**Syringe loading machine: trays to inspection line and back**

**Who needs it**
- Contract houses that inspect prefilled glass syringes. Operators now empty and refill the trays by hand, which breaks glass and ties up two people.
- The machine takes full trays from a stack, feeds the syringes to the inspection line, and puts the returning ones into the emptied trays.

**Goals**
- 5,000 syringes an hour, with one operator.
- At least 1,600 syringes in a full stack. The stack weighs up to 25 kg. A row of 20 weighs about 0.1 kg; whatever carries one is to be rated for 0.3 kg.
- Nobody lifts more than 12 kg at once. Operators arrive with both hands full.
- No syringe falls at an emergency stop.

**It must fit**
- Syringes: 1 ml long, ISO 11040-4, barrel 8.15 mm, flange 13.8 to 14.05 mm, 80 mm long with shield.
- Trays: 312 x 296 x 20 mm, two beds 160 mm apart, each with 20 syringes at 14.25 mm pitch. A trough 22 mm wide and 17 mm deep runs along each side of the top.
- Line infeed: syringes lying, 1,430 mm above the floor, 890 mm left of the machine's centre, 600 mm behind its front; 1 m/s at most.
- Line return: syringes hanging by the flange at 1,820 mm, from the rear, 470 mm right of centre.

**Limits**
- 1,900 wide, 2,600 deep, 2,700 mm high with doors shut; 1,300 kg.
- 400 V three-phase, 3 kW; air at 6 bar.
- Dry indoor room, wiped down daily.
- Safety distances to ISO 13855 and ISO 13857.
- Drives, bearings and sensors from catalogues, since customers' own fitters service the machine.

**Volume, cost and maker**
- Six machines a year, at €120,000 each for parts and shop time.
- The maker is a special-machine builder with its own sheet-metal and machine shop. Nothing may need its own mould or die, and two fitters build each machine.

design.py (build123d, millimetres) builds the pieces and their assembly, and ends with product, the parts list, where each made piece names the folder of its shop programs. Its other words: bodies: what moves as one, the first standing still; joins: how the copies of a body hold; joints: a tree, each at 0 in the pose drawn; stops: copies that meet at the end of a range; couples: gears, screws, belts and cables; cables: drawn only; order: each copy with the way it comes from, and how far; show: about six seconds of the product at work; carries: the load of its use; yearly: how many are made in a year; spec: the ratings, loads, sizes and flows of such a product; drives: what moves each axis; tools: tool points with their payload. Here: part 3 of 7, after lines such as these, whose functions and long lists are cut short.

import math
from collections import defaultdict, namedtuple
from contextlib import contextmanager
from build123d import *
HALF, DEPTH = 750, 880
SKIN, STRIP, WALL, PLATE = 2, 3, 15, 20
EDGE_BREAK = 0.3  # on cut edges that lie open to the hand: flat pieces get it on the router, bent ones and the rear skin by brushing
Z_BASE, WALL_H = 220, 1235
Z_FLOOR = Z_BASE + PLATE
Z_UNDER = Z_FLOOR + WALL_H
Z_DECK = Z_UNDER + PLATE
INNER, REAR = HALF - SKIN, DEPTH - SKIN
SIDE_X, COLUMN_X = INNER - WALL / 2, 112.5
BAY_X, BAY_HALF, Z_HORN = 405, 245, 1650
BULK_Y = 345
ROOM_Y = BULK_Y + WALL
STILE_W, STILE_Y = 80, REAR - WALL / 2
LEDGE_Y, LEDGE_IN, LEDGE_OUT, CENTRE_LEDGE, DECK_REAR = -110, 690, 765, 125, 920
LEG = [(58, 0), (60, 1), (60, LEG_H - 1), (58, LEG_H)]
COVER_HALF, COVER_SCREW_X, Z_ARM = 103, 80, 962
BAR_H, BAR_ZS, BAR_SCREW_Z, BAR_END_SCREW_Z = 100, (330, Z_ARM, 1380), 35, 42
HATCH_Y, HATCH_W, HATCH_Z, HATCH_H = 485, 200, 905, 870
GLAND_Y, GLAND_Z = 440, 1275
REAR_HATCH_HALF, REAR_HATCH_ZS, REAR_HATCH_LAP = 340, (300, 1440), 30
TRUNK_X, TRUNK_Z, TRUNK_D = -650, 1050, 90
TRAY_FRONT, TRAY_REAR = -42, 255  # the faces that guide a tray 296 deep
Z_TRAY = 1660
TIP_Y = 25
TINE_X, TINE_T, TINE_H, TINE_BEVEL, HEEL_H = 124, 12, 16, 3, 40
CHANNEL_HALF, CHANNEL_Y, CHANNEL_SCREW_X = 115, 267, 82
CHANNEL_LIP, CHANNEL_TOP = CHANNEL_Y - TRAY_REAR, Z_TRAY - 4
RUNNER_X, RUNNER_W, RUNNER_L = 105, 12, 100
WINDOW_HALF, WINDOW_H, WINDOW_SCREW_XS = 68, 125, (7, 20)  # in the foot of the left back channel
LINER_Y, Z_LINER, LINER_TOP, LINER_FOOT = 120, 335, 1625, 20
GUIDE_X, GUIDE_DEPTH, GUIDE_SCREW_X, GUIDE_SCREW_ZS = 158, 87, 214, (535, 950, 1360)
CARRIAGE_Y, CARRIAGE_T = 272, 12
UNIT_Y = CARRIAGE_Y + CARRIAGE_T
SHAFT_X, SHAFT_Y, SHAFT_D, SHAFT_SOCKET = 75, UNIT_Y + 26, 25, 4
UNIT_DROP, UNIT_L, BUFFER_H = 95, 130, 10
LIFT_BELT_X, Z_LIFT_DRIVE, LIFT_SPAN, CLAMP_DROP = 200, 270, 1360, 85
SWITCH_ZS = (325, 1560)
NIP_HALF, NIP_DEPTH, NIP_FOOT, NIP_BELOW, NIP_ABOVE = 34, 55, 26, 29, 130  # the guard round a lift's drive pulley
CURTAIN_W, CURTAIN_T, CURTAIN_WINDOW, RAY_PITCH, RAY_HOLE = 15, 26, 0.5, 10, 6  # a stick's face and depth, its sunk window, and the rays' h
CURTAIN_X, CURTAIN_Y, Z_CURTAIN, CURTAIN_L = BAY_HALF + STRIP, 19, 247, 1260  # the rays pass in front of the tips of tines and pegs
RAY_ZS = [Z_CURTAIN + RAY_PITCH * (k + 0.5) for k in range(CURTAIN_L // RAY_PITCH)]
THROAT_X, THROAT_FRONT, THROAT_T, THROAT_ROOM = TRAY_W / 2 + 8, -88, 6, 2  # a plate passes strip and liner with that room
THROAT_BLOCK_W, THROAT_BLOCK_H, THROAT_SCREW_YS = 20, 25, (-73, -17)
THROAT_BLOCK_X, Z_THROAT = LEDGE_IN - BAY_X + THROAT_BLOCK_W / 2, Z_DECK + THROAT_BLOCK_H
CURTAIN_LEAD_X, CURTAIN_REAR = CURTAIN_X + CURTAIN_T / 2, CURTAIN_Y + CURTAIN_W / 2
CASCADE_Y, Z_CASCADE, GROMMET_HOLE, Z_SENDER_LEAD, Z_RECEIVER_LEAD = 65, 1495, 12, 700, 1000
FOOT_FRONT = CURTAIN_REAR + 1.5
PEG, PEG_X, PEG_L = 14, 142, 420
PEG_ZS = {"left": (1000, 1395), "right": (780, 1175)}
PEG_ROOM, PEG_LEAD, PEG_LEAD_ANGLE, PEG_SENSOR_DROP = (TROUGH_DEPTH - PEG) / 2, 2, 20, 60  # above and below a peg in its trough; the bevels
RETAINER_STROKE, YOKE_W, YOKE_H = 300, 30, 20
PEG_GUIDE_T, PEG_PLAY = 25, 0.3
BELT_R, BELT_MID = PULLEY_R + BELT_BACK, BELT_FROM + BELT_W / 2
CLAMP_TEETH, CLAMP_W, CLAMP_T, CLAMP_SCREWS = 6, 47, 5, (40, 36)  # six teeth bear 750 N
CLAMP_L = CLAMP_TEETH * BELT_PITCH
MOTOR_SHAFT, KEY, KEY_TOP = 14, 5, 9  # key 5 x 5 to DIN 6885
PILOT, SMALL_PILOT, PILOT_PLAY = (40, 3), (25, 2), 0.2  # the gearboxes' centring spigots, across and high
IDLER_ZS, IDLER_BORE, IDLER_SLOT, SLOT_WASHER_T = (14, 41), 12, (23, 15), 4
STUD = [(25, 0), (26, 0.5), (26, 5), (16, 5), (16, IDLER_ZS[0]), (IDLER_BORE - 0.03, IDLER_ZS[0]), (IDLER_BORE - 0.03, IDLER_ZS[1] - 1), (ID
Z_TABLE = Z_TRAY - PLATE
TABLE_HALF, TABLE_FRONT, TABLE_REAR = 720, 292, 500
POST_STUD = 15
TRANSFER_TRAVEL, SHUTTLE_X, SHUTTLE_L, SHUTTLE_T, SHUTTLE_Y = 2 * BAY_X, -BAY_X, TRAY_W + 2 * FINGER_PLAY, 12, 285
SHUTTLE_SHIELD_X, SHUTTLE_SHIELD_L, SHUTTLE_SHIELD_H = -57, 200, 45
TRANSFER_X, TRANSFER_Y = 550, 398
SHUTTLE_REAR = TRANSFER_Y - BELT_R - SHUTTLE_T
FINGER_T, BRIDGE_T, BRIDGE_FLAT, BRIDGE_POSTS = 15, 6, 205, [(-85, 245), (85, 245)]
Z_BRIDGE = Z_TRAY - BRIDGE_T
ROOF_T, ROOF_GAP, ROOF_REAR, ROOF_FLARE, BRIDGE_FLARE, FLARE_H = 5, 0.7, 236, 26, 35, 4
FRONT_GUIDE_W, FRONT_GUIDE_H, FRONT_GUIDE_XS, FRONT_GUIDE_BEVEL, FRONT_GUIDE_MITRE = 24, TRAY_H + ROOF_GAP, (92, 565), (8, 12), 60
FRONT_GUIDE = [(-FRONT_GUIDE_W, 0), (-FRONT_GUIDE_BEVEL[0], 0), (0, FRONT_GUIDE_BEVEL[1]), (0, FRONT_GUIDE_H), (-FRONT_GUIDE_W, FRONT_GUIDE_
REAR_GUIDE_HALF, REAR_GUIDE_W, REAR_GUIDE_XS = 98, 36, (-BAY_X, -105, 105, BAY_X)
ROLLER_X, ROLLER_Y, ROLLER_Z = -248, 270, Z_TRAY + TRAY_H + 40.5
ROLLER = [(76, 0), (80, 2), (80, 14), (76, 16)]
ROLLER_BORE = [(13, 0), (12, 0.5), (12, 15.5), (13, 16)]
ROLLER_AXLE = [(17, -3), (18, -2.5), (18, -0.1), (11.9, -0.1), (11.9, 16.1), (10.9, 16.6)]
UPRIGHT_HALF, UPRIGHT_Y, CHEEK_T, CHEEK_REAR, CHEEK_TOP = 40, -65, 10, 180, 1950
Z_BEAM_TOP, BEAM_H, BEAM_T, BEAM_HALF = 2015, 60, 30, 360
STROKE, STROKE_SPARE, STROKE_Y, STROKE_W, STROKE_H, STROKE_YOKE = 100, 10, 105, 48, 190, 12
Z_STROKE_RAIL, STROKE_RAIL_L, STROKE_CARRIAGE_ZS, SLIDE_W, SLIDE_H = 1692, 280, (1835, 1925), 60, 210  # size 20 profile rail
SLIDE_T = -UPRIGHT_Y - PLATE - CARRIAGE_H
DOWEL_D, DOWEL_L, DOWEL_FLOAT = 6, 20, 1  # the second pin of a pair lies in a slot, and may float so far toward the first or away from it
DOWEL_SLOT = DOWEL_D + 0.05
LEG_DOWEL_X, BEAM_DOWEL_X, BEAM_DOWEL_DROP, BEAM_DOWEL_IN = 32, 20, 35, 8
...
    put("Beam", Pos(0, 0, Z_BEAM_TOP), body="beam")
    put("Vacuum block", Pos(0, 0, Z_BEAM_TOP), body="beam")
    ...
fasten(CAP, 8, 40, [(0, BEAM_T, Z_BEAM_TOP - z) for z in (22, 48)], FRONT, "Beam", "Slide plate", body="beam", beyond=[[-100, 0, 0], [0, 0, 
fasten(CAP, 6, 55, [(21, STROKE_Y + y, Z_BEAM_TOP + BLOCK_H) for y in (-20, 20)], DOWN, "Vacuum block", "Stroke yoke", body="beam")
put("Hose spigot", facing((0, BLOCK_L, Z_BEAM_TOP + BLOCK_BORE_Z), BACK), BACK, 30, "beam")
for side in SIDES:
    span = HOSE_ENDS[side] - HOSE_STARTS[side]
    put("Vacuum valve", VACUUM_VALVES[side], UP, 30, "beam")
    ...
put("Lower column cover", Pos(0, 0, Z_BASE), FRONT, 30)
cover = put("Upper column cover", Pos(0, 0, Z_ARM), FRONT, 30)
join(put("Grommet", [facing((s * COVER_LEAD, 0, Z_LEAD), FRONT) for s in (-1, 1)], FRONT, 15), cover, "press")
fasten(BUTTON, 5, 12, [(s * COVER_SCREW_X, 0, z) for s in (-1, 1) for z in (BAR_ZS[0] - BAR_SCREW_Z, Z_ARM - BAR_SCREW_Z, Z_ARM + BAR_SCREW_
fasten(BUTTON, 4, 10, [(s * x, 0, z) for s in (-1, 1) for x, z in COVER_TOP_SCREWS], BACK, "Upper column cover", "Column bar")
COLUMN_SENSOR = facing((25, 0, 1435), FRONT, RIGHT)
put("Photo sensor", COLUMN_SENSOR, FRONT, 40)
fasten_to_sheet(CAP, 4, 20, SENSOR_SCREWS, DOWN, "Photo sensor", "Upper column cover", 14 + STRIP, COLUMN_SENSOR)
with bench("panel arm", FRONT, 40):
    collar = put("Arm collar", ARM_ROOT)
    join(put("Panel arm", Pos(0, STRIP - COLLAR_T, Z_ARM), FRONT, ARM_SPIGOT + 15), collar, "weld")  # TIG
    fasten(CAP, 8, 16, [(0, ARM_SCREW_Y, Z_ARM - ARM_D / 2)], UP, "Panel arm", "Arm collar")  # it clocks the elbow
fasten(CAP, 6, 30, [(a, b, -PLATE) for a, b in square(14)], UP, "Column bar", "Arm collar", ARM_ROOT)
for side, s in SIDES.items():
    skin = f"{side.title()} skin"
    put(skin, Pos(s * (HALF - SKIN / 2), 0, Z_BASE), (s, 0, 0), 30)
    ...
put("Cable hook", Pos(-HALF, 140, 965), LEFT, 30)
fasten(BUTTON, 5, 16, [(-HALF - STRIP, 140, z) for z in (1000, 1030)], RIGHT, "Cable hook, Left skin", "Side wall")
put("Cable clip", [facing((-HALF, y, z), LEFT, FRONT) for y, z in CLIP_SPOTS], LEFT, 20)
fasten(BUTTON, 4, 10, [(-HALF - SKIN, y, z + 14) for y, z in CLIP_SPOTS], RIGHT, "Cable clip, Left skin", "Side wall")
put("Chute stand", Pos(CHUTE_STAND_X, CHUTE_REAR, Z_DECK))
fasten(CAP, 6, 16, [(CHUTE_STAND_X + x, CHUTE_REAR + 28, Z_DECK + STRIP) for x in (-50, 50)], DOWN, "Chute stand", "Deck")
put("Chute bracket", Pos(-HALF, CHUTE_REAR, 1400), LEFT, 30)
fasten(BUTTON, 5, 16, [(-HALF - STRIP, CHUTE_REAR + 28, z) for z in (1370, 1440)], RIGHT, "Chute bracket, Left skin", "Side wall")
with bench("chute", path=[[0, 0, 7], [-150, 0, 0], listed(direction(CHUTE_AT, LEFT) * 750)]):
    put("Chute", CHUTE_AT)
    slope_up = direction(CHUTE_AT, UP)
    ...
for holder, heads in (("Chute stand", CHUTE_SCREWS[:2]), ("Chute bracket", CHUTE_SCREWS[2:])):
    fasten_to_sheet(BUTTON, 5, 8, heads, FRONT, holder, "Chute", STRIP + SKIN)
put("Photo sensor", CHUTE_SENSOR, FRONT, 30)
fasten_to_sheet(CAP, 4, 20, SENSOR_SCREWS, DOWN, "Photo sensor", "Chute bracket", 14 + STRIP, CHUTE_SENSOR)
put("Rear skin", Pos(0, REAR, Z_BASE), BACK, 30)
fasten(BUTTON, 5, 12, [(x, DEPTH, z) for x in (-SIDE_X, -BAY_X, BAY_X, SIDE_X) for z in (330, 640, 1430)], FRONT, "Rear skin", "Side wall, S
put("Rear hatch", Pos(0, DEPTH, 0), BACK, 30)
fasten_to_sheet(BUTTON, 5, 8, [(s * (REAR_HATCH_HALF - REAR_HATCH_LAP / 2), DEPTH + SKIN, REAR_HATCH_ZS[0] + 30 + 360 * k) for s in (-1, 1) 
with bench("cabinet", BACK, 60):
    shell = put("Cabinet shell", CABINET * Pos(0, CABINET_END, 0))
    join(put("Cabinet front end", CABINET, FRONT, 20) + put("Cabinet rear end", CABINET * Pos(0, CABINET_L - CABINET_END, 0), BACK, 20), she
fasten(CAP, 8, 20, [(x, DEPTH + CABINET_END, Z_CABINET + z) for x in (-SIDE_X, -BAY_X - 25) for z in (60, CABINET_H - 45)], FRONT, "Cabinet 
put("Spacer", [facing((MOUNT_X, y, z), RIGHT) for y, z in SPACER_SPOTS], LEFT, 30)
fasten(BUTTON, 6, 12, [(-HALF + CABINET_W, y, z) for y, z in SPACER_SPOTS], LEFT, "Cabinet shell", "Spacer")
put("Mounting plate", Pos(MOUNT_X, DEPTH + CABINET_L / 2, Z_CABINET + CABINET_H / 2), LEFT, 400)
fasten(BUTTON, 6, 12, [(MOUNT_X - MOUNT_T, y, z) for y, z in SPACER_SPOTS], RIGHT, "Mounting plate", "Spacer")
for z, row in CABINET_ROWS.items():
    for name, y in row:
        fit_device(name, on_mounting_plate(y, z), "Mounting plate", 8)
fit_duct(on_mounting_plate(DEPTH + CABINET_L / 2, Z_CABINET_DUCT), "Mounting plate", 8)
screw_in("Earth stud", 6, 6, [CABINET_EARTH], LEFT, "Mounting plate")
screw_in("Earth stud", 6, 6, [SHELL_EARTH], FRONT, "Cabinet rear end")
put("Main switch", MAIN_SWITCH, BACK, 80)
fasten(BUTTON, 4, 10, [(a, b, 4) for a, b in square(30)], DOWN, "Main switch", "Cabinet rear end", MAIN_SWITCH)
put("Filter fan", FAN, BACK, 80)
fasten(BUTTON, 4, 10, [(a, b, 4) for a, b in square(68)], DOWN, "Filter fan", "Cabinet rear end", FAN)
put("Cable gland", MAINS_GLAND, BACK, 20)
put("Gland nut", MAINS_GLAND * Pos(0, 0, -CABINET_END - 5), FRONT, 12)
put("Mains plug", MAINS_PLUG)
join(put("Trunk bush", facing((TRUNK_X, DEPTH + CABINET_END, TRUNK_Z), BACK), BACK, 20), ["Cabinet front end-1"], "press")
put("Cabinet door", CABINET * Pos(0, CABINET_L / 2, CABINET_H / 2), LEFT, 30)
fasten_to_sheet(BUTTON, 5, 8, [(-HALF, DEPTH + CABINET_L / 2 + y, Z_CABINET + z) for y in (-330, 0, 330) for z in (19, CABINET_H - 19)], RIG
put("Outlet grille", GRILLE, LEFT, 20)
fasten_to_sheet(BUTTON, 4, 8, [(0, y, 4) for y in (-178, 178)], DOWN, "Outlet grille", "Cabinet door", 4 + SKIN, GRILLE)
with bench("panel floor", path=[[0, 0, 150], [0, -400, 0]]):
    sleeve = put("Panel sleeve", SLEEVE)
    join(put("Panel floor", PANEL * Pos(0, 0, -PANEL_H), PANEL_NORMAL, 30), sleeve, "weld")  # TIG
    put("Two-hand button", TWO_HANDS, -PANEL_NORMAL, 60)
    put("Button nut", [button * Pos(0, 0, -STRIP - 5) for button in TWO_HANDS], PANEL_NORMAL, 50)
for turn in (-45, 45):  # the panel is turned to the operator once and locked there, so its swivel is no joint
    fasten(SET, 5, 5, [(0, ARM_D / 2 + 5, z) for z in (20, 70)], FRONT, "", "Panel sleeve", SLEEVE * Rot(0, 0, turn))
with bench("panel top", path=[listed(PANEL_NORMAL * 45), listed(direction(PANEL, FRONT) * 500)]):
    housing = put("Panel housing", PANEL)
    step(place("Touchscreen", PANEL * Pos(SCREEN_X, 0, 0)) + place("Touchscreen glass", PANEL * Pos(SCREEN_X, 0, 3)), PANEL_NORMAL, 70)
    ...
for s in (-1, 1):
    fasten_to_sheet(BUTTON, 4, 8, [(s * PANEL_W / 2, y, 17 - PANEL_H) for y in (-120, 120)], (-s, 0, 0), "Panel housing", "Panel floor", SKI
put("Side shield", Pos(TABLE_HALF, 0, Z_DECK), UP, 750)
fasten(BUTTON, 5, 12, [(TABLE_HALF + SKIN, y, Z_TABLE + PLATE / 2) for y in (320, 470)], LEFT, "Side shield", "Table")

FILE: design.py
fasten(BUTTON, 5, 12, [(TABLE_HALF + 22, y, Z_DECK + SKIN) for y in (20, 420, 820)], DOWN, "Side shield", "Deck")
POSTS = {"front left": (-POST_X, POST_FRONT), "front": (0, POST_FRONT), "front right": (POST_X, POST_FRONT),
         "rear left": (-POST_X, POST_REAR), "rear": (POST_MID, POST_REAR), "rear right": (POST_X, POST_REAR)}
RINGS = {  # the bearing of each post's lower and upper ring, and the body that it belongs to
    "front left": ((90, "frame"), (0, "left door")), "front": ((180, "frame"), (0, "frame")), "front right": ((90, "frame"), (180 + DOOR_AJAR, "right door")),
    "rear left": ((-90, "frame"), (0, "frame")), "rear": ((180, "frame"), (0, "frame")), "rear right": ((-90, "frame"), (180, "frame")),
}

SEGMENT_BASE = [z + 2 * RING_H for z in RING_ZS]
screw_in("Post foot", 12, POST_STUD, [Pos(x, y, Z_DECK) for x, y in POSTS.values()], UP, "Deck, Centre ledge")
CLAMP_RINGS = defaultdict(list)
for k, z in enumerate(RING_ZS):
    for post, (x, y) in POSTS.items():
        if post == "front" and k == 1:
            put("Post spacer", Pos(x, y, z), UP, 40)
            continue
        for j, (bearing, body) in enumerate(RINGS[post]):
            ring = Pos(x, y, z + (j + 0.5) * RING_H) * Rot(0, 0, bearing)
            if post == "front":
                with bench(f"door stop {k + j + 1}", UP, 40):
                    put("Pane ring", ring)
                    put("Door switch", facing(point(ring, (RING_REACH, 0, 0)) + Vector(0, RING_ARM / 2, 0), BACK), BACK, 15)
            elif body == "frame":
                put("Pane ring", ring, UP, 40)
            else:
                put("Hinge sleeve", ring, UP, 40)
                with bench(f"{body}'s hinge {k + 1}", UP, 40):
                    eye = put("Hinge ring", ring, UP, 40, body)
                    join(put("Hinge bush", ring, UP, 15, body), eye, "press")
            CLAMP_RINGS[post, j].append(ring)
    if k < 2:
        put("Post segment", [Pos(x, y, SEGMENT_BASE[k]) for x, y in POSTS.values()], UP, 70)
TOP_RAILS = {"Front top rail": [("front left", "front"), ("front", "front right")], "Side top rail": [("front left", "rear left"), ("front right", "rear right")],
             "Long top rail": [("rear left", "rear")], "Short top rail": [("rear", "rear right")]}
with bench("top frame", UP, 60):
    heads = dict(zip(POSTS, put("Post head", [Pos(x, y, SEGMENT_BASE[2]) for x, y in POSTS.values()])))
    for name, spans in TOP_RAILS.items():
        for a, b in spans:
            rail = put(name, facing((*POSTS[a], GUARD_TOP - 5 - TOP_RAIL_H / 2), UP, Vector(POSTS[b]) - Vector(POSTS[a])), UP, 40)
            join(rail, [heads[a], heads[b]], "weld")  # TIG
fasten(CAP, 12, 100, [(x, y, GUARD_TOP - 13) for x, y in POSTS.values()], DOWN, "Post head", "Post segment")  # 40 N m, and the posts' studs likewise


@contextmanager
def glazing(name, hangs_on, outward, body="frame"):
    """A pane gets its fittings on the bench; it lies outside the arms of its rings, held by a disc and a screw at each."""
    first = CLAMP_RINGS[hangs_on[0]][0]
    at = first * Pos(0, outward * (RING_ARM + PANE_T) / 2, Z_PANE - first.position.Z)
    out = direction(first, (0, outward, 0))
    with bench(f"{name.lower()} on the {hangs_on[0][0]} post", out, 30):
        yield put(name, at, out, 30, body), at, out
    discs = [facing(point(ring, (RING_REACH, 0, 0)) + out * (RING_ARM / 2 + PANE_T), out) for key in hangs_on for ring in CLAMP_RINGS[key]]
    put("Clamp disc", discs, out, 20, body)
    fasten(SUNK, 8, 25, [disc.position + out * DISC[-1][1] for disc in discs], -out, f"Clamp disc, {name}", "Pane ring, Hinge ring", body=body)


def through_pane(seats, name, into, body="frame"):
    """Screws from inside the guard, on large washers that spare the plastic."""
    inward = direction(seats[0], UP)
    put("Retaining washer", seats, inward, 10, body)
    fasten(BUTTON, 6, 20, [point(seat, (0, 0, WASHER_T)) for seat in seats], -inward, name, into, body=body)


for name, hangs_on, outward in (
    ("Left pane", [("front left", 0), ("rear left", 0)], 1), ("Right pane", [("front right", 0), ("rear right", 0)], -1),
    ("Long rear pane", [("rear left", 1), ("rear", 0)], 1), ("Short rear pane", [("rear", 1), ("rear right", 1)], 1),
):
    with glazing(name, hangs_on, outward) as (pane, at, out):
        if name == "Left pane":
            put("Pane knob", [at * facing((KNOB_AT, PANE_T / 2, z - Z_PANE), BACK) for z in KNOB_ZS], out, 20)
            through_pane([at * facing((KNOB_AT, -PANE_T / 2, z - Z_PANE), FRONT) for z in KNOB_ZS], name, "Pane knob")
MAGNET_SPOTS = [(POST_X - RING_REACH, z + RING_H - Z_PANE) for z in RING_ZS[::2]]
for side, s in SIDES.items():
    door = f"{side} door"
    with glazing("Door", [(f"front {side}", 1)], s, door) as (pane, at, out):
        join(put("Door magnet", [at * facing((x, -PANE_T / 2, z), BACK) for x, z in MAGNET_SPOTS], -out, 15, door), pane, "glue")
        put("Door handle", at * Pos(HANDLE_AT, s * (PANE_T + HANDLE_D) / 2, 2) * Rot(0, 0, 90 + 90 * s), out, 20, door)
        through_pane([at * facing((HANDLE_AT, -s * PANE_T / 2, z), (0, -s, 0)) for z in (180, 460, 740)], "Door", "Door handle", door)
        join(put("Edge protector", at * Pos(0, s * (PANE_T + SKIN) / 2, 0), out, 10, door), pane, "glue")
        if side == "left":
            join(put("Sign plate", at * Pos(PANE_GAP + SIGN_W / 2 + 2, s * (PANE_T + SKIN) / 2, Z_SIGN - Z_PANE), out, 10, door), pane, "glue")


# ======== Features, used inside BuildPart ========

def block(x0, x1, y0, y1, z0, z1, mode=Mode.ADD):
    with Locations((min(x0, x1), min(y0, y1), min(z0, z1))):
        Box(abs(x1 - x0), abs(y1 - y0), abs(z1 - z0), align=Align.MIN, mode=mode)


def rod(at, way, d, length, mode=Mode.ADD):
    with Locations(facing(at, way)):
        Cylinder(d / 2, length, align=(Align.CENTER, Align.CENTER, Align.MIN), mode=mode)


def corners(u0, u1, v0, v1, r=0):
    return [(u0, v0, r), (u1, v0, r), (u1, v1, r), (u0, v1, r)]


def mirrored(half):
    """An outline from its right half."""
    return half + [(-u, *rest) for u, *rest in reversed(half)]


def outline(points):
    """A face through (u, v) or (u, v, corner radius)."""
    with BuildSketch() as shape:
        Polygon(*[p[:2] for p in points], align=None)
        for u, v, r in (p for p in points if len(p) == 3 and p[2]):
            fillet(shape.vertices().sort_by_distance((u, v, 0))[0], r)
    face = shape.face()
    return face if face.normal_at().Z > 0 else -face


def pierced(points, windows=(), rounds=(), slots=()):
    """An outline with openings. rounds: (u, v, d); slots: (u, v, length, width, angle)."""
    with BuildSketch() as shape:
        add(outline(points))
        for window in windows:
            add(outline(window), mode=Mode.SUBTRACT)
        for u, v, d in rounds:
            with Locations((u, v)):
                Circle(d / 2, mode=Mode.SUBTRACT)
        for u, v, length, width, angle in slots:
            with Locations((u, v)):
                SlotOverall(length, width, rotation=angle, mode=Mode.SUBTRACT)
    return shape.sketch


def plate(plane, start, thickness, points, windows=(), rounds=(), slots=(), mode=Mode.ADD):
    """A flat outline, extruded from start along the plane's third axis."""
    sign = -1 if plane == Plane.XZ else 1
    extrude(plane.offset(sign * start) * pierced(points, windows, rounds, slots), thickness, dir=plane.z_dir * sign, mode=mode)


def bend_radius(t):
    return t if t < 3 else math.ceil(1.25 * t)


def folded(plane, start, width, t, points, side=1):
    """Sheet of thickness t, bent along the points; it lies to their left (side 1) or right (-1)."""
    points = [Vector(p) for p in points]
    runs = [(b - a).normalized() for a, b in zip(points, points[1:])]
    normals = [Vector(-r.Y, r.X) * side for r in runs]
    face, back = [], []
    for k, p in enumerate(points):
        before, after = normals[max(k - 1, 0)], normals[min(k, len(runs) - 1)]
        q, radii = p + (before + after) * (t / (1 + before.dot(after))), (0, 0)
        if 0 < k < len(runs):
            r = bend_radius(t)
            radii = (r + t, r) if runs[k].dot(before) > 0 else (r, r + t)
        face.append((p.X, p.Y, radii[0]))
        back.append((q.X, q.Y, radii[1]))
    plate(plane, start, width, face + back[::-1])


def brushed_edges(builder, t, size):
    """The break that brushing leaves on both faces of a sheet of thickness t, round its outline and openings; a blank has none."""
    def square_cut(edge):
        first, second = (face.normal_at(edge @ 0.5) for face in builder.faces() if edge in face.edges())
        return abs(first.dot(second)) < 0.5

    if size:
        flats = builder.faces().filter_by(GeomType.PLANE).filter_by(lambda face: face.area > t * face.outer_wire().length / 2)
        chamfer([edge for face in flats for wire in face.wires() if wire.length > math.pi * CLEARANCE[10] for edge in wire.edges() if square_cut(edge)], size)


def turned(outside, inside=None):
    """A body of revolution about z from (diameter, z) points; a third number is the radius of an arc to that point."""
    inside = inside or [(0, outside[0][1]), (0, outside[-1][1])]
    points = [(d / 2, z, *rest) for d, z, *rest in outside + inside[::-1] + outside[:1]]
    with BuildSketch(Plane.XZ) as section:
        with BuildLine():
            for a, b in zip(points, points[1:]):
                RadiusArc(a[:2], b[:2], -b[2]) if len(b) == 3 else Line(a[:2], b[:2])
        make_face()
    revolve(section.sketch, Axis.Z)


def bore_tool(bore):
    """The room that a drilled hole leaves, with its thread and countersink."""
    over = 2 * bore.through
    top = bore.sink or bore.tap or bore.d
    section = [(0, 2), (top / 2, 2)]
    if bore.sink:
        section += [(top / 2, 0), (bore.d / 2, (bore.d - top) / 2)]
    elif bore.tap and not bore.through:
        section += [(top / 2, -bore.tap_depth), (bore.d / 2, -bore.tap_depth)]
    r = section[-1][0]
    section += [(r, -bore.depth - over), (0, -bore.depth - over)]
    return facing(bore.at, -bore.way) * Solid.revolve(Plane.XZ * Face(Wire.make_polygon(section)), 360, Axis.Z)


def drill(name, at, way, d, depth, through=False, tap=0, tap_depth=0, sink=0, ream=False):
    BORES[name].append(Bore(Vector(at), Vector(way), d, depth, through, tap, tap_depth, sink, ream))
    add(bore_tool(BORES[name][-1]), mode=Mode.SUBTRACT)


def tap(name, at, way, d, length, depth=None):
    drill(name, at, way, round(d - PITCH[d], 1), depth or length + 2 * PITCH[d], tap=d, tap_depth=length)


def drill_point(at, way, d):
    with Locations(facing(at, way)):
        Cone(d / 2, 0, 0.3 * d, align=(Align.CENTER, Align.CENTER, Align.MIN), mode=Mode.SUBTRACT)


def metal_along(shape, start, way):
    """The stretches of a line that lie in the shape, as distances from start."""
    hits = sorted({round((p - start).dot(way), 3) for p, _ in shape.find_intersection_points(Axis(start, way))})
    return list(zip(hits[::2], hits[1::2]))


def screw_holes(builder, name):
    """The clearance holes, counterbores, countersinks, threads and reamed holes that the layout's screws and dowels need in this piece."""
    shape, box, found = builder.part, builder.part.bounding_box(), {}
    for back in (where.inverse() for where in AT[name]):
        for screw in (s for s in SCREWS if name in s.through + s.into):
            head, way, d = point(back, screw.head), direction(back, screw.way), screw.d
            if any(max(a, b) < low or min(a, b) > high for a, b, low, high in zip(head, head + way * screw.length, box.min, box.max)):
                continue
            spans = [(a, b) for a, b in metal_along(shape, head, way) if b > 0.01 and a < screw.length]
            for enter, leave in spans[:1]:
                at, thick, pitch = head + way * enter, leave - enter, PITCH[d]
                if screw.kind == DOWEL:
                    holes = [Bore(at, way, d, thick if thick <= BEAM_T else screw.length - enter + 4, thick <= BEAM_T, 0, 0, 0, True)]
                elif name in screw.into:
                    thread = math.ceil(screw.length - enter + 1.6 * pitch)
                    depth = math.ceil(thread + 2 * pitch)
                    through = screw.kind == SET or depth + 0.3 * d + 1 > thick and name in MADE or thread + 1 > thick
                    holes = [Bore(at, way, round(d - pitch, 2), thick if through else depth if name in MADE else thread + 0.5, through, d, thick if through else thread, 0, False)]
                else:
                    holes = [Bore(at, way, CLINCH_SIZES[d][0] if screw.kind == CLINCH else CLEARANCE[d], thick, True, 0, 0, round(SUNK_HEAD * d, 2) if screw.kind == SUNK and enter < 0.01 else 0, False)]
                    if enter < -0.01:
                        holes.append(Bore(at, way, HEAD_D[d] + (1 if d > 3 else 0.5), -enter, False, 0, 0, 0, False))
                for hole in holes:
                    middle = hole.at + hole.way * (hole.depth / 2 * hole.through)
                    key = (*(round(v, 1) for v in middle), *(round(v if hole.sink else abs(v), 2) for v in way), hole.d)
                    if key not in found or hole.depth > found[key].depth:
                        found[key] = hole
    BORES[name] += found.values()
    add([bore_tool(hole) for hole in found.values()], mode=Mode.SUBTRACT)


def keyway(z0, z1, width=KEY, top=KEY_TOP):
    block(0, top + 0.3, -width / 2, width / 2, z0, z1, Mode.SUBTRACT)


def polar(radius, angle, *corner):
    """A corner at that angle from the wheel's front."""
    return radius * math.sin(math.radians(angle)), -radius * math.cos(math.radians(angle)), *corner


def involute_teeth(teeth):
    """A spur gear's outline at 20 degrees, with a tooth on the x axis."""
    pitch = MODULE * teeth / 2
    base, tip, root = pitch * math.cos(math.radians(20)), pitch + MODULE, pitch - 1.25 * MODULE

    def half_angle(r):
        roll = math.acos(min(base / r, 1))
        return (math.pi * MODULE / 2 - BACKLASH) / (2 * pitch) + math.tan(math.radians(20)) - math.radians(20) - math.tan(roll) + roll

    def at(r, angle):
        return r * math.cos(angle), r * math.sin(angle)

    radii = (root, pitch, tip)
    with BuildSketch() as shape:
        with BuildLine():
            for turn in (2 * math.pi * k / teeth for k in range(teeth)):
                rise, fall = ([at(r, turn + s * half_angle(r)) for r in radii] for s in (-1, 1))
                ThreePointArc(*rise)
                RadiusArc(rise[-1], fall[-1], -tip)
                ThreePointArc(*fall)
                RadiusArc(fall[0], at(root, turn + 2 * math.pi / teeth - half_angle(root)), -root)
        make_face()
    return shape.sketch


# ======== Made pieces: frame and cladding ========

def make_base_plate():
    inlets = [corners(s * 290, s * 530, 540, 780, 40) for s in (-1, 1)]  # for air
    wells = [corners(s * BAY_X + LIFT_BELT_X - 60, s * BAY_X + LIFT_BELT_X + 60, ROOM_Y, ROOM_Y + 170, 8) for s in (-1, 1)]  # for the lifts' worm gears
    with BuildPart() as part:
        plate(Plane.XY, 0, PLATE, corners(-INNER, INNER, STRIP, REAR), windows=inlets + wells)
        screw_holes(part, "Base plate")
        for x, y in SHAFT_SPOTS:
            drill("Base plate", (x, y, PLATE), DOWN, SHAFT_D, SHAFT_SOCKET)
    return part.part


def make_leg():
    with BuildPart() as part:
        turned(LEG)
        tap("Leg", (0, 0, 0), UP, 20, 60, 68)
        screw_holes(part, "Leg")
    return part.part


def make_bulkhead():
    edge, top = INNER - WALL, Z_TABLE - Z_FLOOR
    rounds, slots = [], []
    for side, s in SIDES.items():
        x = s * BAY_X
        rounds += [(x + LIFT_BELT_X, Z_LIFT_DRIVE - Z_FLOOR, PILOT[0] + PILOT_PLAY)] + [(x, z + 12 - Z_FLOOR, 16) for z in SWITCH_ZS]
        rounds += [(x + dx, z - Z_FLOOR, 22) for dx in (-PEG_X, PEG_X) for z in PEG_ZS[side]]
        rounds.append((x + s * CURTAIN_LEAD_X, Z_SENDER_LEAD - Z_FLOOR, 16))
        slots.append((x + LIFT_BELT_X, top, 2 * IDLER_SLOT[0], IDLER_SLOT[1], 90))
    with BuildPart() as part:
        plate(Plane.XZ, 0, WALL, mirrored([(edge, 0), (edge, WALL_H), (LEDGE_IN - 5, WALL_H), (LEDGE_IN - 5, top)]),
              windows=[corners(-70, 70, Z_ARM - Z_FLOOR - 80, Z_ARM - Z_FLOOR + 80, 20)], rounds=rounds, slots=slots)
        for x, _, z in (sensor.position for sensors in STACK_SENSORS.values() for sensor in sensors):
            drill("Bulkhead", (x, 0, z - Z_FLOOR), BACK, 8, WALL, through=True)
        screw_holes(part, "Bulkhead")
    return part.part


def make_side_wall():
    with BuildPart() as part:
        plate(Plane.YZ, -WALL / 2, WALL, corners(STRIP, REAR, 0, WALL_H),
              windows=[corners(HATCH_Y - 70, HATCH_Y + 70, 250, 1070, 20), corners(620, 815, 100, 1000, 30)])
        screw_holes(part, "Side wall")
    return part.part


def make_column_wall():
    with BuildPart() as part:
        plate(Plane.YZ, -WALL / 2, WALL, corners(STRIP, BULK_Y, 0, WALL_H), windows=[corners(130, 270, 120, 1115, 30)])
        screw_holes(part, "Column wall")
    return part.part


def make_stile():
    with BuildPart() as part:
        block(-STILE_W / 2, STILE_W / 2, -WALL / 2, WALL / 2, 0, WALL_H)
        screw_holes(part, "Stile")
    return part.part


def make_column_bar():
    half = COLUMN_X - WALL / 2
    with BuildPart() as part:
        plate(Plane.XZ, 0, PLATE, corners(-half, half, -BAR_H / 2, BAR_H / 2), rounds=[(0, 0, 25)])
        screw_holes(part, "Column bar")
    return part.part


def make_deck():
    with BuildPart() as part:
        plate(Plane.XY, 0, PLATE, mirrored([(LEDGE_IN, ROOM_Y + 1), (LEDGE_IN, LEDGE_Y, 3), (LEDGE_OUT, LEDGE_Y, 3), (LEDGE_OUT, DECK_REAR, 3)]),
              windows=[corners(-415, -355, BULK_Y, TRANSFER_Y + 36, 8), corners(355, TRANSFER_X + 36, BULK_Y, TRANSFER_Y + 36, 5)],
              rounds=[(*HOSE_HOLE, 50), (*STROKE_HOLE, 24), (*PUSHER_HOLE, 24), (*FEED_HOLE, 24), (*WHEEL_HOLE, 30)])
        screw_holes(part, "Deck")
    return part.part

def make_centre_ledge():
    with BuildPart() as part:
        plate(Plane.XY, 0, PLATE, mirrored([(CENTRE_LEDGE, LEDGE_Y, 3), (CENTRE_LEDGE, BULK_Y - 1)]))
        for s in (-1, 1):
            drill("Centre ledge", (s * DOOR_LEAD[0], DOOR_LEAD[1], PLATE), DOWN, 10, PLATE, through=True)
        screw_holes(part, "Centre ledge")
    return part.part


def make_jamb_strip():
    inner, outer, horn = BAY_X + BAY_HALF - SIDE_X, HALF - SIDE_X, LEDGE_IN - 1 - SIDE_X
    top, shoulder = Z_HORN - Z_BASE, Z_UNDER - Z_BASE
    with BuildPart() as part:
        plate(Plane.XZ, -STRIP / 2, STRIP, [(inner, 0), (outer, 0), (outer, shoulder), (horn, shoulder), (horn, top - 25), (inner + 8, top), (inner, top)])
        screw_holes(part, "Jamb strip")
    return part.part


def make_column_strip():
    inner, outer, horn = COVER_HALF + 0.5 - COLUMN_X, BAY_X - BAY_HALF - COLUMN_X, CENTRE_LEDGE + 1 - COLUMN_X
    top, shoulder = Z_HORN - Z_BASE, Z_UNDER - Z_BASE
    with BuildPart() as part:
        plate(Plane.XZ, -STRIP / 2, STRIP, [(inner, 0), (outer, 0), (outer, top), (outer - 8, top), (horn, top - 25), (horn, shoulder), (inner, shoulder)])
        screw_holes(part, "Column strip")
    return part.part


def make_lower_column_cover():
    with BuildPart() as part:
        plate(Plane.XZ, 0, STRIP, corners(-COVER_HALF, COVER_HALF, 0, Z_ARM - Z_BASE - 0.5), rounds=[(0, Z_ARM - Z_BASE, 71)])
        screw_holes(part, "Lower column cover")
    return part.part


def make_upper_column_cover():
    with BuildPart() as part:
        plate(Plane.XZ, 0, STRIP, corners(-COVER_HALF, COVER_HALF, 0.5, Z_UNDER - Z_ARM), rounds=[(0, 0, 71), (COLUMN_SENSOR.position.X, COLUMN_SENSOR.position.Z - Z_ARM, 8), *((s * COVER_LEAD, Z_LEAD - Z_ARM, GROMMET_HOLE) for s in (-1, 1))])
        screw_holes(part, "Upper column cover")
    return part.part


def side_skin(name):
    y, z = HATCH_W / 2 + 0.5, HATCH_H / 2 + 0.5
    with BuildPart() as part:
        plate(Plane.YZ, -SKIN / 2, SKIN, corners(STRIP, DEPTH, 0, Z_UNDER - Z_BASE), windows=[corners(HATCH_Y - y, HATCH_Y + y, HATCH_Z - Z_BASE - z, HATCH_Z - Z_BASE + z, 3.5)])
        screw_holes(part, name)
    return part.part


def make_left_skin():
    return side_skin("Left skin")


def make_right_skin():
    return side_skin("Right skin")


def make_hatch():
    with BuildPart() as part:
        plate(Plane.YZ, -SKIN / 2, SKIN, corners(-HATCH_W / 2, HATCH_W / 2, -HATCH_H / 2, HATCH_H / 2, 3), rounds=[(GLAND_Y - HATCH_Y, GLAND_Z - HATCH_Z, 20.5)])
        screw_holes(part, "Hatch")
    return part.part


def make_rear_skin(edge_break=EDGE_BREAK):
    half, (low, high) = REAR_HATCH_HALF - REAR_HATCH_LAP, (z - Z_BASE for z in REAR_HATCH_ZS)
    with BuildPart() as part:
        plate(Plane.XZ, 0, SKIN, corners(-INNER, INNER, 0, Z_UNDER - Z_BASE), windows=[corners(-half, half, low + REAR_HATCH_LAP, high - REAR_HATCH_LAP, 20)],
              rounds=[(TRUNK_X, TRUNK_Z - Z_BASE, TRUNK_D)])
        screw_holes(part, "Rear skin")
        brushed_edges(part, SKIN, edge_break)
    return part.part


def make_rear_hatch():
    """It comes off beside the cabinet, and opens the way to the blower, its filter, the valves and the lift motors."""
    with BuildPart() as part:
        plate(Plane.XZ, 0, SKIN, corners(-REAR_HATCH_HALF, REAR_HATCH_HALF, *REAR_HATCH_ZS, 8), slots=[(x, 1300 + 16 * k, 160, 7, 0) for x in (-100, 100) for k in range(6)])
        screw_holes(part, "Rear hatch")
    return part.part


def make_cable_hook():
    with BuildPart() as part:
        folded(Plane.XZ, -18, 36, STRIP, [(0, 85), (0, 0), (-55, 0), (-55, 25)], -1)
        screw_holes(part, "Cable hook")
    return part.part


# ======== Made pieces: bays, lifts and retainers ========

def bay_liner(name, hand, edge_break):
    with BuildPart() as part:
        folded(Plane.XY, 0, LINER_TOP - Z_LINER, STRIP, [(hand * 32, 0), (0, 0), (0, LINER_Y - STRIP), (-hand * 50, LINER_Y - STRIP)], -hand)
        with BuildSketch(Plane.YZ):
            with Locations([(CURTAIN_Y - STRIP, z - Z_LINER) for z in RAY_ZS if z > Z_LINER]):
                Circle(RAY_HOLE / 2)
            with Locations((CASCADE_Y - STRIP, Z_CASCADE - Z_LINER)):
                Circle(GROMMET_HOLE / 2)
        extrude(amount=hand * STRIP, mode=Mode.SUBTRACT)
        screw_holes(part, name)
        if edge_break:
            chamfer(part.edges().filter_by(GeomType.CIRCLE).filter_by(lambda e: abs(2 * e.radius - RAY_HOLE) < 0.01 and abs(e.arc_center.X) < 0.01), edge_break)
    return part.part


def make_bay_liner_left(edge_break=EDGE_BREAK):
    return bay_liner("Bay liner left", -1, edge_break)


def make_bay_liner_right(edge_break=EDGE_BREAK):
    return bay_liner("Bay liner right", 1, edge_break)


def make_liner_foot():
    with BuildPart() as part:
        block(-LINER_FOOT / 2, LINER_FOOT / 2, FOOT_FRONT - STRIP, LINER_Y - 2 * STRIP, -LINER_FOOT, 0)
    return part.part


def make_throat_plate():
    """It roofs the room beside the stack, from the door to the tray guide. Turned over, it fits the other side."""
    outer, side, rear = THROAT_BLOCK_X + THROAT_BLOCK_W / 2, BAY_HALF - THROAT_ROOM, LINER_Y - SKIN - THROAT_ROOM
    with BuildPart() as part:
        plate(Plane.XY, -THROAT_T / 2, THROAT_T, [(x, y, THROAT_T / 2) for x, y in (
            (THROAT_X, THROAT_FRONT), (outer, THROAT_FRONT), (outer, -THROAT_ROOM), (side, -THROAT_ROOM), (side, rear), (THROAT_X, rear))])
        screw_holes(part, "Throat plate")
    return part.part


def make_throat_block():
    with BuildPart() as part:
        block(-THROAT_BLOCK_W / 2, THROAT_BLOCK_W / 2, THROAT_FRONT, -THROAT_ROOM, 0, THROAT_BLOCK_H)
        screw_holes(part, "Throat block")
    return part.part


def tray_guide(hand):
    with BuildPart() as part:
        folded(Plane.XY, 0, Z_HORN - Z_LINER, SKIN, [(hand * 82, -SKIN), (0, -SKIN), (0, GUIDE_DEPTH - SKIN)], -hand)
        with BuildSketch(Plane.XZ):
            with Locations([(hand * (GUIDE_SCREW_X - GUIDE_X), z - Z_LINER) for z in GUIDE_SCREW_ZS]):
                SlotOverall(34, CLEARANCE[5])
        extrude(amount=SKIN, mode=Mode.SUBTRACT)
    return part.part


def make_tray_guide_left():
    return tray_guide(-1)


def make_tray_guide_right():
    return tray_guide(1)


def back_channel(name, opening, edge_break):
    with BuildPart() as part:
        folded(Plane.XY, 0, CHANNEL_TOP - Z_FLOOR, SKIN, [(-CHANNEL_HALF, -CHANNEL_LIP), (-CHANNEL_HALF, 0), (CHANNEL_HALF, 0), (CHANNEL_HALF, -CHANNEL_LIP)], -1)
        extrude(Plane.XZ * opening, SKIN, dir=FRONT, mode=Mode.SUBTRACT)
        screw_holes(part, name)
        brushed_edges(part, SKIN, edge_break)
    return part.part


def make_back_channel_left(edge_break=EDGE_BREAK):
    return back_channel("Back channel left", outline(corners(-WINDOW_HALF, WINDOW_HALF, -WINDOW_H, WINDOW_H, 3)), edge_break)


def make_back_channel_right(edge_break=EDGE_BREAK):
    return back_channel("Back channel right", Pos(0, 70) * Circle(8), edge_break)


def make_channel_runner():
    with BuildPart() as part:
        block(-RUNNER_W / 2, RUNNER_W / 2, 0, CHANNEL_LIP - SKIN, -RUNNER_L, 0)
        screw_holes(part, "Channel runner")
    return part.part


def make_channel_sill():
    with BuildPart() as part:
        block(-100, 100, 0, WALL, 0, PLATE)
        screw_holes(part, "Channel sill")
    return part.part


def make_carriage_plate():
    ear, reach, low, notch = TINE_X + 10, LIFT_BELT_X - BELT_R, -UNIT_DROP - 54, UNIT_L / 2 - UNIT_DROP
    with BuildPart() as part:
        plate(Plane.XZ, 0, CARRIAGE_T, [(-ear, low, 8), (ear, low, 8), (ear, -CLAMP_DROP - 22, 5), (reach, -CLAMP_DROP - 22, 2), (reach, -CLAMP_DROP + 22, 2), (ear, -CLAMP_DROP + 22, 5),
                                        (ear, 0, 2), (104, 0, 2), (104, notch, 5), (-104, notch, 5), (-104, 0, 2), (-ear, 0, 2)])
        screw_holes(part, "Carriage plate")
    return part.part


def tine_blank():
    tip = TIP_Y - CARRIAGE_Y
    with BuildPart() as part:
        plate(Plane.YZ, -TINE_T / 2, TINE_T, [(0, 0), (tip, 0, 2), (tip, -TINE_H, 2), (-22, -TINE_H, 6), (-22, -HEEL_H, 2), (0, -HEEL_H)])
    return part.part


def make_tine():
    """A tray that slides across rides up the bevels."""
    blank, length = tine_blank(), CARRIAGE_Y - TIP_Y
    with BuildPart() as part:
        add(blank)
        for s in (-1, 1):
            plate(Plane.XZ, -length, length, [(s * TINE_T / 2, 0), (s * (TINE_T / 2 - TINE_BEVEL), 0), (s * TINE_T / 2, -TINE_BEVEL)], mode=Mode.SUBTRACT)
        screw_holes(part, "Tine")
    return part.part


def make_lift_belt_block():
    with BuildPart() as part:
        block(-WALL, 0, 0, BULK_Y - BELT_MID + CLAMP_W / 2 - UNIT_Y, -CLAMP_L / 2, CLAMP_L / 2)
        screw_holes(part, "Lift belt block")
    return part.part


def make_pulley_guard():
    """Its inner wall ends under the fork's lowest place."""
    with BuildPart() as part:
        folded(Plane.XY, -NIP_BELOW, NIP_BELOW + NIP_ABOVE, SKIN, [(SKIN - NIP_HALF, -4), (SKIN - NIP_HALF, SKIN - NIP_DEPTH), (NIP_HALF, SKIN - NIP_DEPTH), (NIP_HALF, 0), (NIP_HALF + NIP_FOOT, 0)], -1)
        block(-NIP_HALF, 4 - BELT_R, -NIP_DEPTH, 0, 14, NIP_ABOVE, Mode.SUBTRACT)
        screw_holes(part, "Pulley guard")
    return part.part


def make_idler_stud():
    with BuildPart() as part:
        turned(STUD)
        screw_holes(part, "Idler stud")
    return part.part


def make_peg():
    """Its bevels find the trough."""
    half, lead = PEG / 2, PEG_LEAD / math.tan(math.radians(PEG_LEAD_ANGLE))
    with BuildPart() as part:
        plate(Plane.YZ, -half, PEG, [(0, PEG_LEAD - half), (lead, -half), (PEG_L, -half), (PEG_L, half), (lead, half), (0, half - PEG_LEAD)])
        screw_holes(part, "Peg")
    return part.part


def make_peg_guide():
    half = (PEG + PEG_PLAY) / 2
    with BuildPart() as part:
        plate(Plane.XZ, -PEG_GUIDE_T, PEG_GUIDE_T, corners(-14, 14, -30, 30, 4), windows=[corners(-half, half, -half, half)])
        screw_holes(part, "Peg guide")
    return part.part


def make_retainer_yoke():
    with BuildPart() as part:
        block(-PEG_X - 13, PEG_X + 13, 0, YOKE_W, -YOKE_H / 2, YOKE_H / 2)
        screw_holes(part, "Retainer yoke")
    return part.part


# ======== Made pieces: table and transfer ========

def post_profile(d, height, stud, foot=0):
    """A round post with a stud of that thread under it, behind a relief."""
    core = stud - 1.5 * PITCH[stud]
    return [(core, foot - POST_STUD), (stud, foot - POST_STUD + 1.2), (stud, foot - 3), (core, foot - 3), (core, foot),
            *([(JOURNAL - 1, foot), (JOURNAL - 0.04, foot + 0.5), (JOURNAL - 0.04, 0)] if foot else []), (d - 1, 0), (d, 0.5), (d, height - 0.5), (d - 1, height)]


POST_PROFILES = {
    "Table post": post_profile(30, Z_TABLE - Z_DECK, 10), "Rail post": post_profile(20, Z_LINE - Z_TRAY, 10), "Bridge post": post_profile(20, Z_BRIDGE - Z_DECK, 10),
    "Fence pillar": post_profile(PILLAR_D, FENCE_Z - PILLAR_FOOT, 10), "Cover pillar": post_profile(PILLAR_D, DISC_LIFT - FENCE_Z - FENCE_T, 10),
    "Post foot": post_profile(POST_D, RING_ZS[0] - Z_DECK, 12), "Post segment": post_profile(POST_D, RING_PITCH - 2 * RING_H, 12, -JOURNAL_L),
}


def spacer_post(name):
    with BuildPart() as part:
        turned(POST_PROFILES[name])
        screw_holes(part, name)
    return part.part


def make_table_post():
    return spacer_post("Table post")


def make_rail_post():
    return spacer_post("Rail post")


def make_bridge_post():
    return spacer_post("Bridge post")


def make_table():
    tabs = [p for x in (-BAY_X, BAY_X) for p in ((x - 98, TABLE_FRONT), (x - 98, CHANNEL_Y), (x + 98, CHANNEL_Y), (x + 98, TABLE_FRONT))]
    idlers = [corners(x + LIFT_BELT_X - 30, x + LIFT_BELT_X + 30, TABLE_FRONT - 5, ROOM_Y + 6, 3) for x in (-BAY_X, BAY_X)]
    with BuildPart() as part:
        plate(Plane.XY, 0, PLATE, [(-TABLE_HALF, TABLE_FRONT, 3), *tabs, (TABLE_HALF, TABLE_FRONT, 3), (TABLE_HALF, TABLE_REAR, 3), (550, TABLE_REAR, 20), (550, 720, 20),
                                   (400, 720, 20), (400, TABLE_REAR, 20), (-TABLE_HALF, TABLE_REAR, 3)], windows=idlers, slots=[(-TRANSFER_X, TRANSFER_Y, *IDLER_SLOT, 0)],
              rounds=[(TRANSFER_X, TRANSFER_Y, PILOT[0] + PILOT_PLAY), (*PUSHER_HOLE, 24), (*FEED_HOLE, 24), *((x, y, RISER_D + 0.2) for x, y in RISERS.values())])
        screw_holes(part, "Table")
        for x, y in SHAFT_SPOTS:
            drill("Table", (x, y, 0), UP, SHAFT_D, SHAFT_SOCKET)
    return part.part


def make_shuttle_plate():
    with BuildPart() as part:
        plate(Plane.XY, 0, SHUTTLE_T, corners(-SHUTTLE_L / 2, SHUTTLE_L / 2, SHUTTLE_Y, SHUTTLE_REAR, 2))
        screw_holes(part, "Shuttle plate")
    return part.part


def make_shuttle_belt_block():
    with BuildPart() as part:
        plate(Plane.XZ, 0, SHUTTLE_T, corners(-35, 35, -CLAMP_W / 2, CLAMP_W / 2, 2))
        screw_holes(part, "Shuttle belt block")
    return part.part


def make_tray_finger():
    with BuildPart() as part:
        plate(Plane.YZ, -FINGER_T / 2, FINGER_T, [(-30, 2, 3), (TRAY_REAR - 8, 2, 3), (TRAY_REAR - 2, BRIDGE_T + 2, 3), (285, BRIDGE_T + 2, 3), (300, 22, 5), (358, 22, 3), (358, 46, 3), (ROLLER_Y, 46, 5), (ROLLER_Y, 16, 5), (-30, 16, 3)])
        screw_holes(part, "Tray finger")
    return part.part


def make_shuttle_shield():
    """It passes under the tips of hanging syringes."""
    half = SHUTTLE_SHIELD_L / 2
    with BuildPart() as part:
        plate(Plane.XZ, -STRIP, STRIP, [(-half, -2, 2), (half, -2, 2), (half, 18, 5), (60, SHUTTLE_SHIELD_H, 5), (-80, SHUTTLE_SHIELD_H, 5), (-half, 32, 5)])
        screw_holes(part, "Shuttle shield")
    return part.part


def flared_plate(name, half, rear, thickness, flare, rise):
    """A floor or roof of the trays' way, notched for the upright, with both ends bent away from the trays."""
    front, notch = TRAY_FRONT - FRONT_GUIDE_W, UPRIGHT_HALF + CHEEK_T + 1
    with BuildPart() as part:
        folded(Plane.XZ, front, rear - front, thickness, [(-half - flare, rise), (-half, 0), (half, 0), (half + flare, rise)])
        block(-notch, notch, front, TRAY_FRONT - 1, 0, thickness, Mode.SUBTRACT)
        screw_holes(part, name)
    return part.part


def make_bridge():
    return flared_plate("Bridge", BRIDGE_FLAT, TABLE_FRONT - 1, BRIDGE_T, BRIDGE_FLARE, -FLARE_H)


def make_tray_roof():
    return flared_plate("Tray roof", ROOF_FLAT, ROOF_REAR, ROOF_T, ROOF_FLARE, FLARE_H)


def front_guide(name, hand):
    """Its bevel draws a rising tray back to the rear guides, and its mitre leads it past the upright."""
    near, far = FRONT_GUIDE_XS
    toe = near - FRONT_GUIDE_W * math.tan(math.radians(FRONT_GUIDE_MITRE))
    with BuildPart() as part:
        plate(Plane.YZ, min(hand * toe, hand * far), far - toe, FRONT_GUIDE)
        plate(Plane.XY, 0, FRONT_GUIDE_H, [(hand * toe, 0), (hand * toe, -FRONT_GUIDE_W), (hand * near, 0)], mode=Mode.SUBTRACT)
        screw_holes(part, name)
    return part.part


def make_front_guide_left():
    return front_guide("Front guide left", -1)


def make_front_guide_right():
    return front_guide("Front guide right", 1)


def make_rear_guide():
    with BuildPart() as part:
        plate(Plane.XY, 0, BRIDGE_T, mirrored([(REAR_GUIDE_HALF - 20, 0, 20), (REAR_GUIDE_HALF, 6, 2), (REAR_GUIDE_HALF, REAR_GUIDE_W, 2)]))
        screw_holes(part, "Rear guide")
    return part.part


def make_hold_down_roller():
    with BuildPart() as part:
        turned(ROLLER, ROLLER_BORE)
    return part.part


def make_roller_axle():
    with BuildPart() as part:
        turned(ROLLER_AXLE)
        screw_holes(part, "Roller axle")
    return part.part


def make_roller_bracket():
    with BuildPart() as part:
        folded(Plane.YZ, -12, 24, STRIP, [(0, ROLLER_Z - 12 - Z_LINE - LINE_T), (0, STRIP), (148, STRIP)], -1)
        screw_holes(part, "Roller bracket")
    return part.part


def make_bin_shelf():
    with BuildPart() as part:
        plate(Plane.XY, 0, PLATE, corners(-70, 70, -160, 150, 10))
        screw_holes(part, "Bin shelf")
    return part.part


# ======== Made pieces: upright, beam and heads ========

def dowel_slot(plane, length):
    """The outline of a dowel's slot, along the plane's x; length lies between the centres of its ends."""
    with BuildSketch() as shape:
        SlotCenterToCenter(length, DOWEL_SLOT)
    return plane * shape.face()


LEG_SLOT = dowel_slot(Plane((UPRIGHT_HALF, PLATE / 2, DOWEL_L / 4), UP, RIGHT), DOWEL_L / 2 + 2 * DOWEL_FLOAT), UPRIGHT_HALF - LEG_DOWEL_X + DOWEL_D / 2 + DOWEL_FLOAT  # outline and depth
BEAM_SLOT = dowel_slot(Plane((BEAM_DOWEL_X, 0, -BEAM_DOWEL_DROP), RIGHT, FRONT), 2 * DOWEL_FLOAT), BEAM_DOWEL_IN + 2


def make_upright_leg():
    """The second dowel's slot is open at the foot and at the side, where the right cheek covers it."""
    with BuildPart() as part:
        block(-UPRIGHT_HALF, UPRIGHT_HALF, 0, PLATE, 0, Z_BEAM_TOP - Z_DECK)
        extrude(*LEG_SLOT, dir=LEFT, mode=Mode.SUBTRACT)
        screw_holes(part, "Upright leg")
    return part.part


def cheek_plate(name):
    """The trays pass through the level slot, and the beam sinks into the upright one."""
    top, floor, neck, sunk = CHEEK_TOP - Z_DECK, Z_BRIDGE - Z_DECK, UPRIGHT_Y + PLATE, Z_BEAM_TOP - BEAM_H - STROKE - 5 - Z_DECK
    with BuildPart() as part:
        plate(Plane.YZ, -CHEEK_T / 2, CHEEK_T, [(UPRIGHT_Y, 0), (CHEEK_REAR, 0), (CHEEK_REAR, floor, 3), (neck, floor, 2), (neck, floor + 36, 5), (CHEEK_REAR, floor + 36, 3), (CHEEK_REAR, top, 3),
                                                (BEAM_T + 3, top, 3), (BEAM_T + 3, sunk, 3), (-3, sunk, 3), (-3, top, 3), (UPRIGHT_Y, top)])
        screw_holes(part, name)
    return part.part


def make_left_cheek():
    return cheek_plate("Left cheek")


def make_right_cheek():
    return cheek_plate("Right cheek")


def make_slide_plate():
    with BuildPart() as part:
        block(-SLIDE_W / 2, SLIDE_W / 2, -SLIDE_T, 0, -SLIDE_H, 0)
        screw_holes(part, "Slide plate")
    return part.part


def make_stop_block():
    reach = UPRIGHT_HALF + DAMPER_X
    with BuildPart() as part:
        block(-reach, reach, -STOP_BLOCK / 2, STOP_BLOCK / 2, -STOP_BLOCK, 0)
        screw_holes(part, "Stop block")
    return part.part


def make_beam():
    """The second dowel's slot lies behind the slide plate."""
    with BuildPart() as part:
        block(-BEAM_HALF, BEAM_HALF, 0, BEAM_T, -BEAM_H, 0)
        extrude(*BEAM_SLOT, dir=BACK, mode=Mode.SUBTRACT)
        screw_holes(part, "Beam")
    return part.part


def make_vacuum_block():
    with BuildPart() as part:
        block(-BLOCK_W / 2, BLOCK_W / 2, 0, BLOCK_L, 0, BLOCK_H)
        screw_holes(part, "Vacuum block")
        tap("Vacuum block", (0, BLOCK_L, BLOCK_BORE_Z), FRONT, G_HALF, PIPE_STUD + 4, 30)
        drill_point((0, BLOCK_L - 30, BLOCK_BORE_Z), FRONT, 19.1)
        drill("Vacuum block", (0, BLOCK_L, BLOCK_BORE_Z), FRONT, 16, BLOCK_L - BLOCK_PORT_YS[0])
        for y in BLOCK_PORT_YS:
            tap("Vacuum block", (0, y, BLOCK_H), DOWN, G_HALF, PIPE_STUD + 4, 33)
            drill_point((0, y, BLOCK_H - 33), DOWN, 19.1)
    return part.part


def make_hose_spigot():
    with BuildPart() as part:
        turned(SPIGOT, SPIGOT_BORE)
    return part.part


def hanger(name, half, face, way):
    """A plate that hangs from the beam or the arm, with the seat of a 6005 bearing in one face; the rear one centres the gearbox in the same face."""
    seats = [(0, *BEARING_SEAT), (GEAR_CENTRES, PILOT[0], PILOT[1] + 0.5)][:1 + (name == "Rear hanger")]
    with BuildPart() as part:
        plate(Plane.XZ, 0, HANGER_T, [(-half, -32, 28), (half, -32, 28), (half, HEAD_TOP, 1), (-half, HEAD_TOP, 1)], rounds=[(0, 0, HANGER_BORE)])
        for z, d, depth in seats:
            rod((0, face, z), way, d, depth, Mode.SUBTRACT)
            chamfer(part.edges().filter_by(GeomType.CIRCLE).filter_by(lambda e: abs(2 * e.radius - d) < 0.01 and abs(e.arc_center.Y - face) < 0.01), 0.5)
        if name == "Rear hanger":
            drill(name, (0, HANGER_T, GEAR_CENTRES), FRONT, 20, HANGER_T, through=True)
        else:
            for x in (-HANGER_SCREW_X, HANGER_SCREW_X):
                drill(name, (x, 0, HANGER_SCREW_Z), BACK, 8 + 2 * SET_PLAY, HANGER_T, through=True)
        screw_holes(part, name)
    return part.part


def make_front_hanger():
    return hanger("Front hanger", 30, HANGER_T, FRONT)


def make_rear_hanger():
    return hanger("Rear hanger", ARM_HALF, 0, BACK)


def make_head_arm():
    with BuildPart() as part:
        plate(Plane.XY, 0, ARM_T, corners(-ARM_HALF, ARM_HALF, -HANGER_T, UNION_Y + UNION_W + 8, 4), rounds=[(0, UNION_PORT_Y, SPIGOT[6][0] + 0.6)])
        screw_holes(part, "Head arm")
        for x in (-ARM_SCREW_X, ARM_SCREW_X):
            drill("Head arm", (x, BEAM_T / 2, ARM_T), DOWN, 6 + 2 * SET_PLAY, ARM_T, through=True)
    return part.part


def make_union_block():
    with BuildPart() as part:
        block(-UNION_W / 2, UNION_W / 2, 0, UNION_W, -UNION_DROP, HEAD_TOP)
        rod((0, 0, 0), BACK, *SEAL_SEAT, Mode.SUBTRACT)
        chamfer(part.edges().filter_by(GeomType.CIRCLE).sort_by(Axis.Y)[0], 0.5)
        drill("Union block", (0, SEAL_SEAT[1], 0), BACK, 22, 25)
        drill_point((0, SEAL_SEAT[1] + 25, 0), BACK, 22)
        tap("Union block", (0, UNION_W / 2, HEAD_TOP), DOWN, G_HALF, PIPE_STUD + 4, HEAD_TOP - 2)
        tap("Union block", (0, UNION_W, VACUUM_SWITCH_Z), FRONT, 5, 7, 15)
        screw_holes(part, "Union block")
    return part.part


def make_tilt_shaft():
    """Hollow from the rear to the port, so that it carries the vacuum."""
    end = TILT_SHAFT[-1][1]
    with BuildPart() as part:
        turned(TILT_SHAFT)
        block(SHAFT_FLAT, 20, -20, 20, FLAT_END, HANGER_Y - FLAT_END, Mode.SUBTRACT)
        with BuildSketch(Plane.YZ.offset(GEAR_KEY_FLOOR)), Locations((0, GEAR_KEY_Y)):
            SlotOverall(GEAR_KEY_L, GEAR_KEY_W, rotation=90)
        extrude(amount=GEAR_KEY_H, mode=Mode.SUBTRACT)
        screw_holes(part, "Tilt shaft")
        drill("Tilt shaft", (0, 0, end), DOWN, SHAFT_BORE, end - PORT_Y + 6)
        drill("Tilt shaft", (SHAFT_FLAT, 0, PORT_Y), LEFT, PORT_D, SHAFT_FLAT)
    return part.part


def make_shaft_cap():
    with BuildPart() as part:
        turned(SHAFT_CAP)
        screw_holes(part, "Shaft cap")
    return part.part
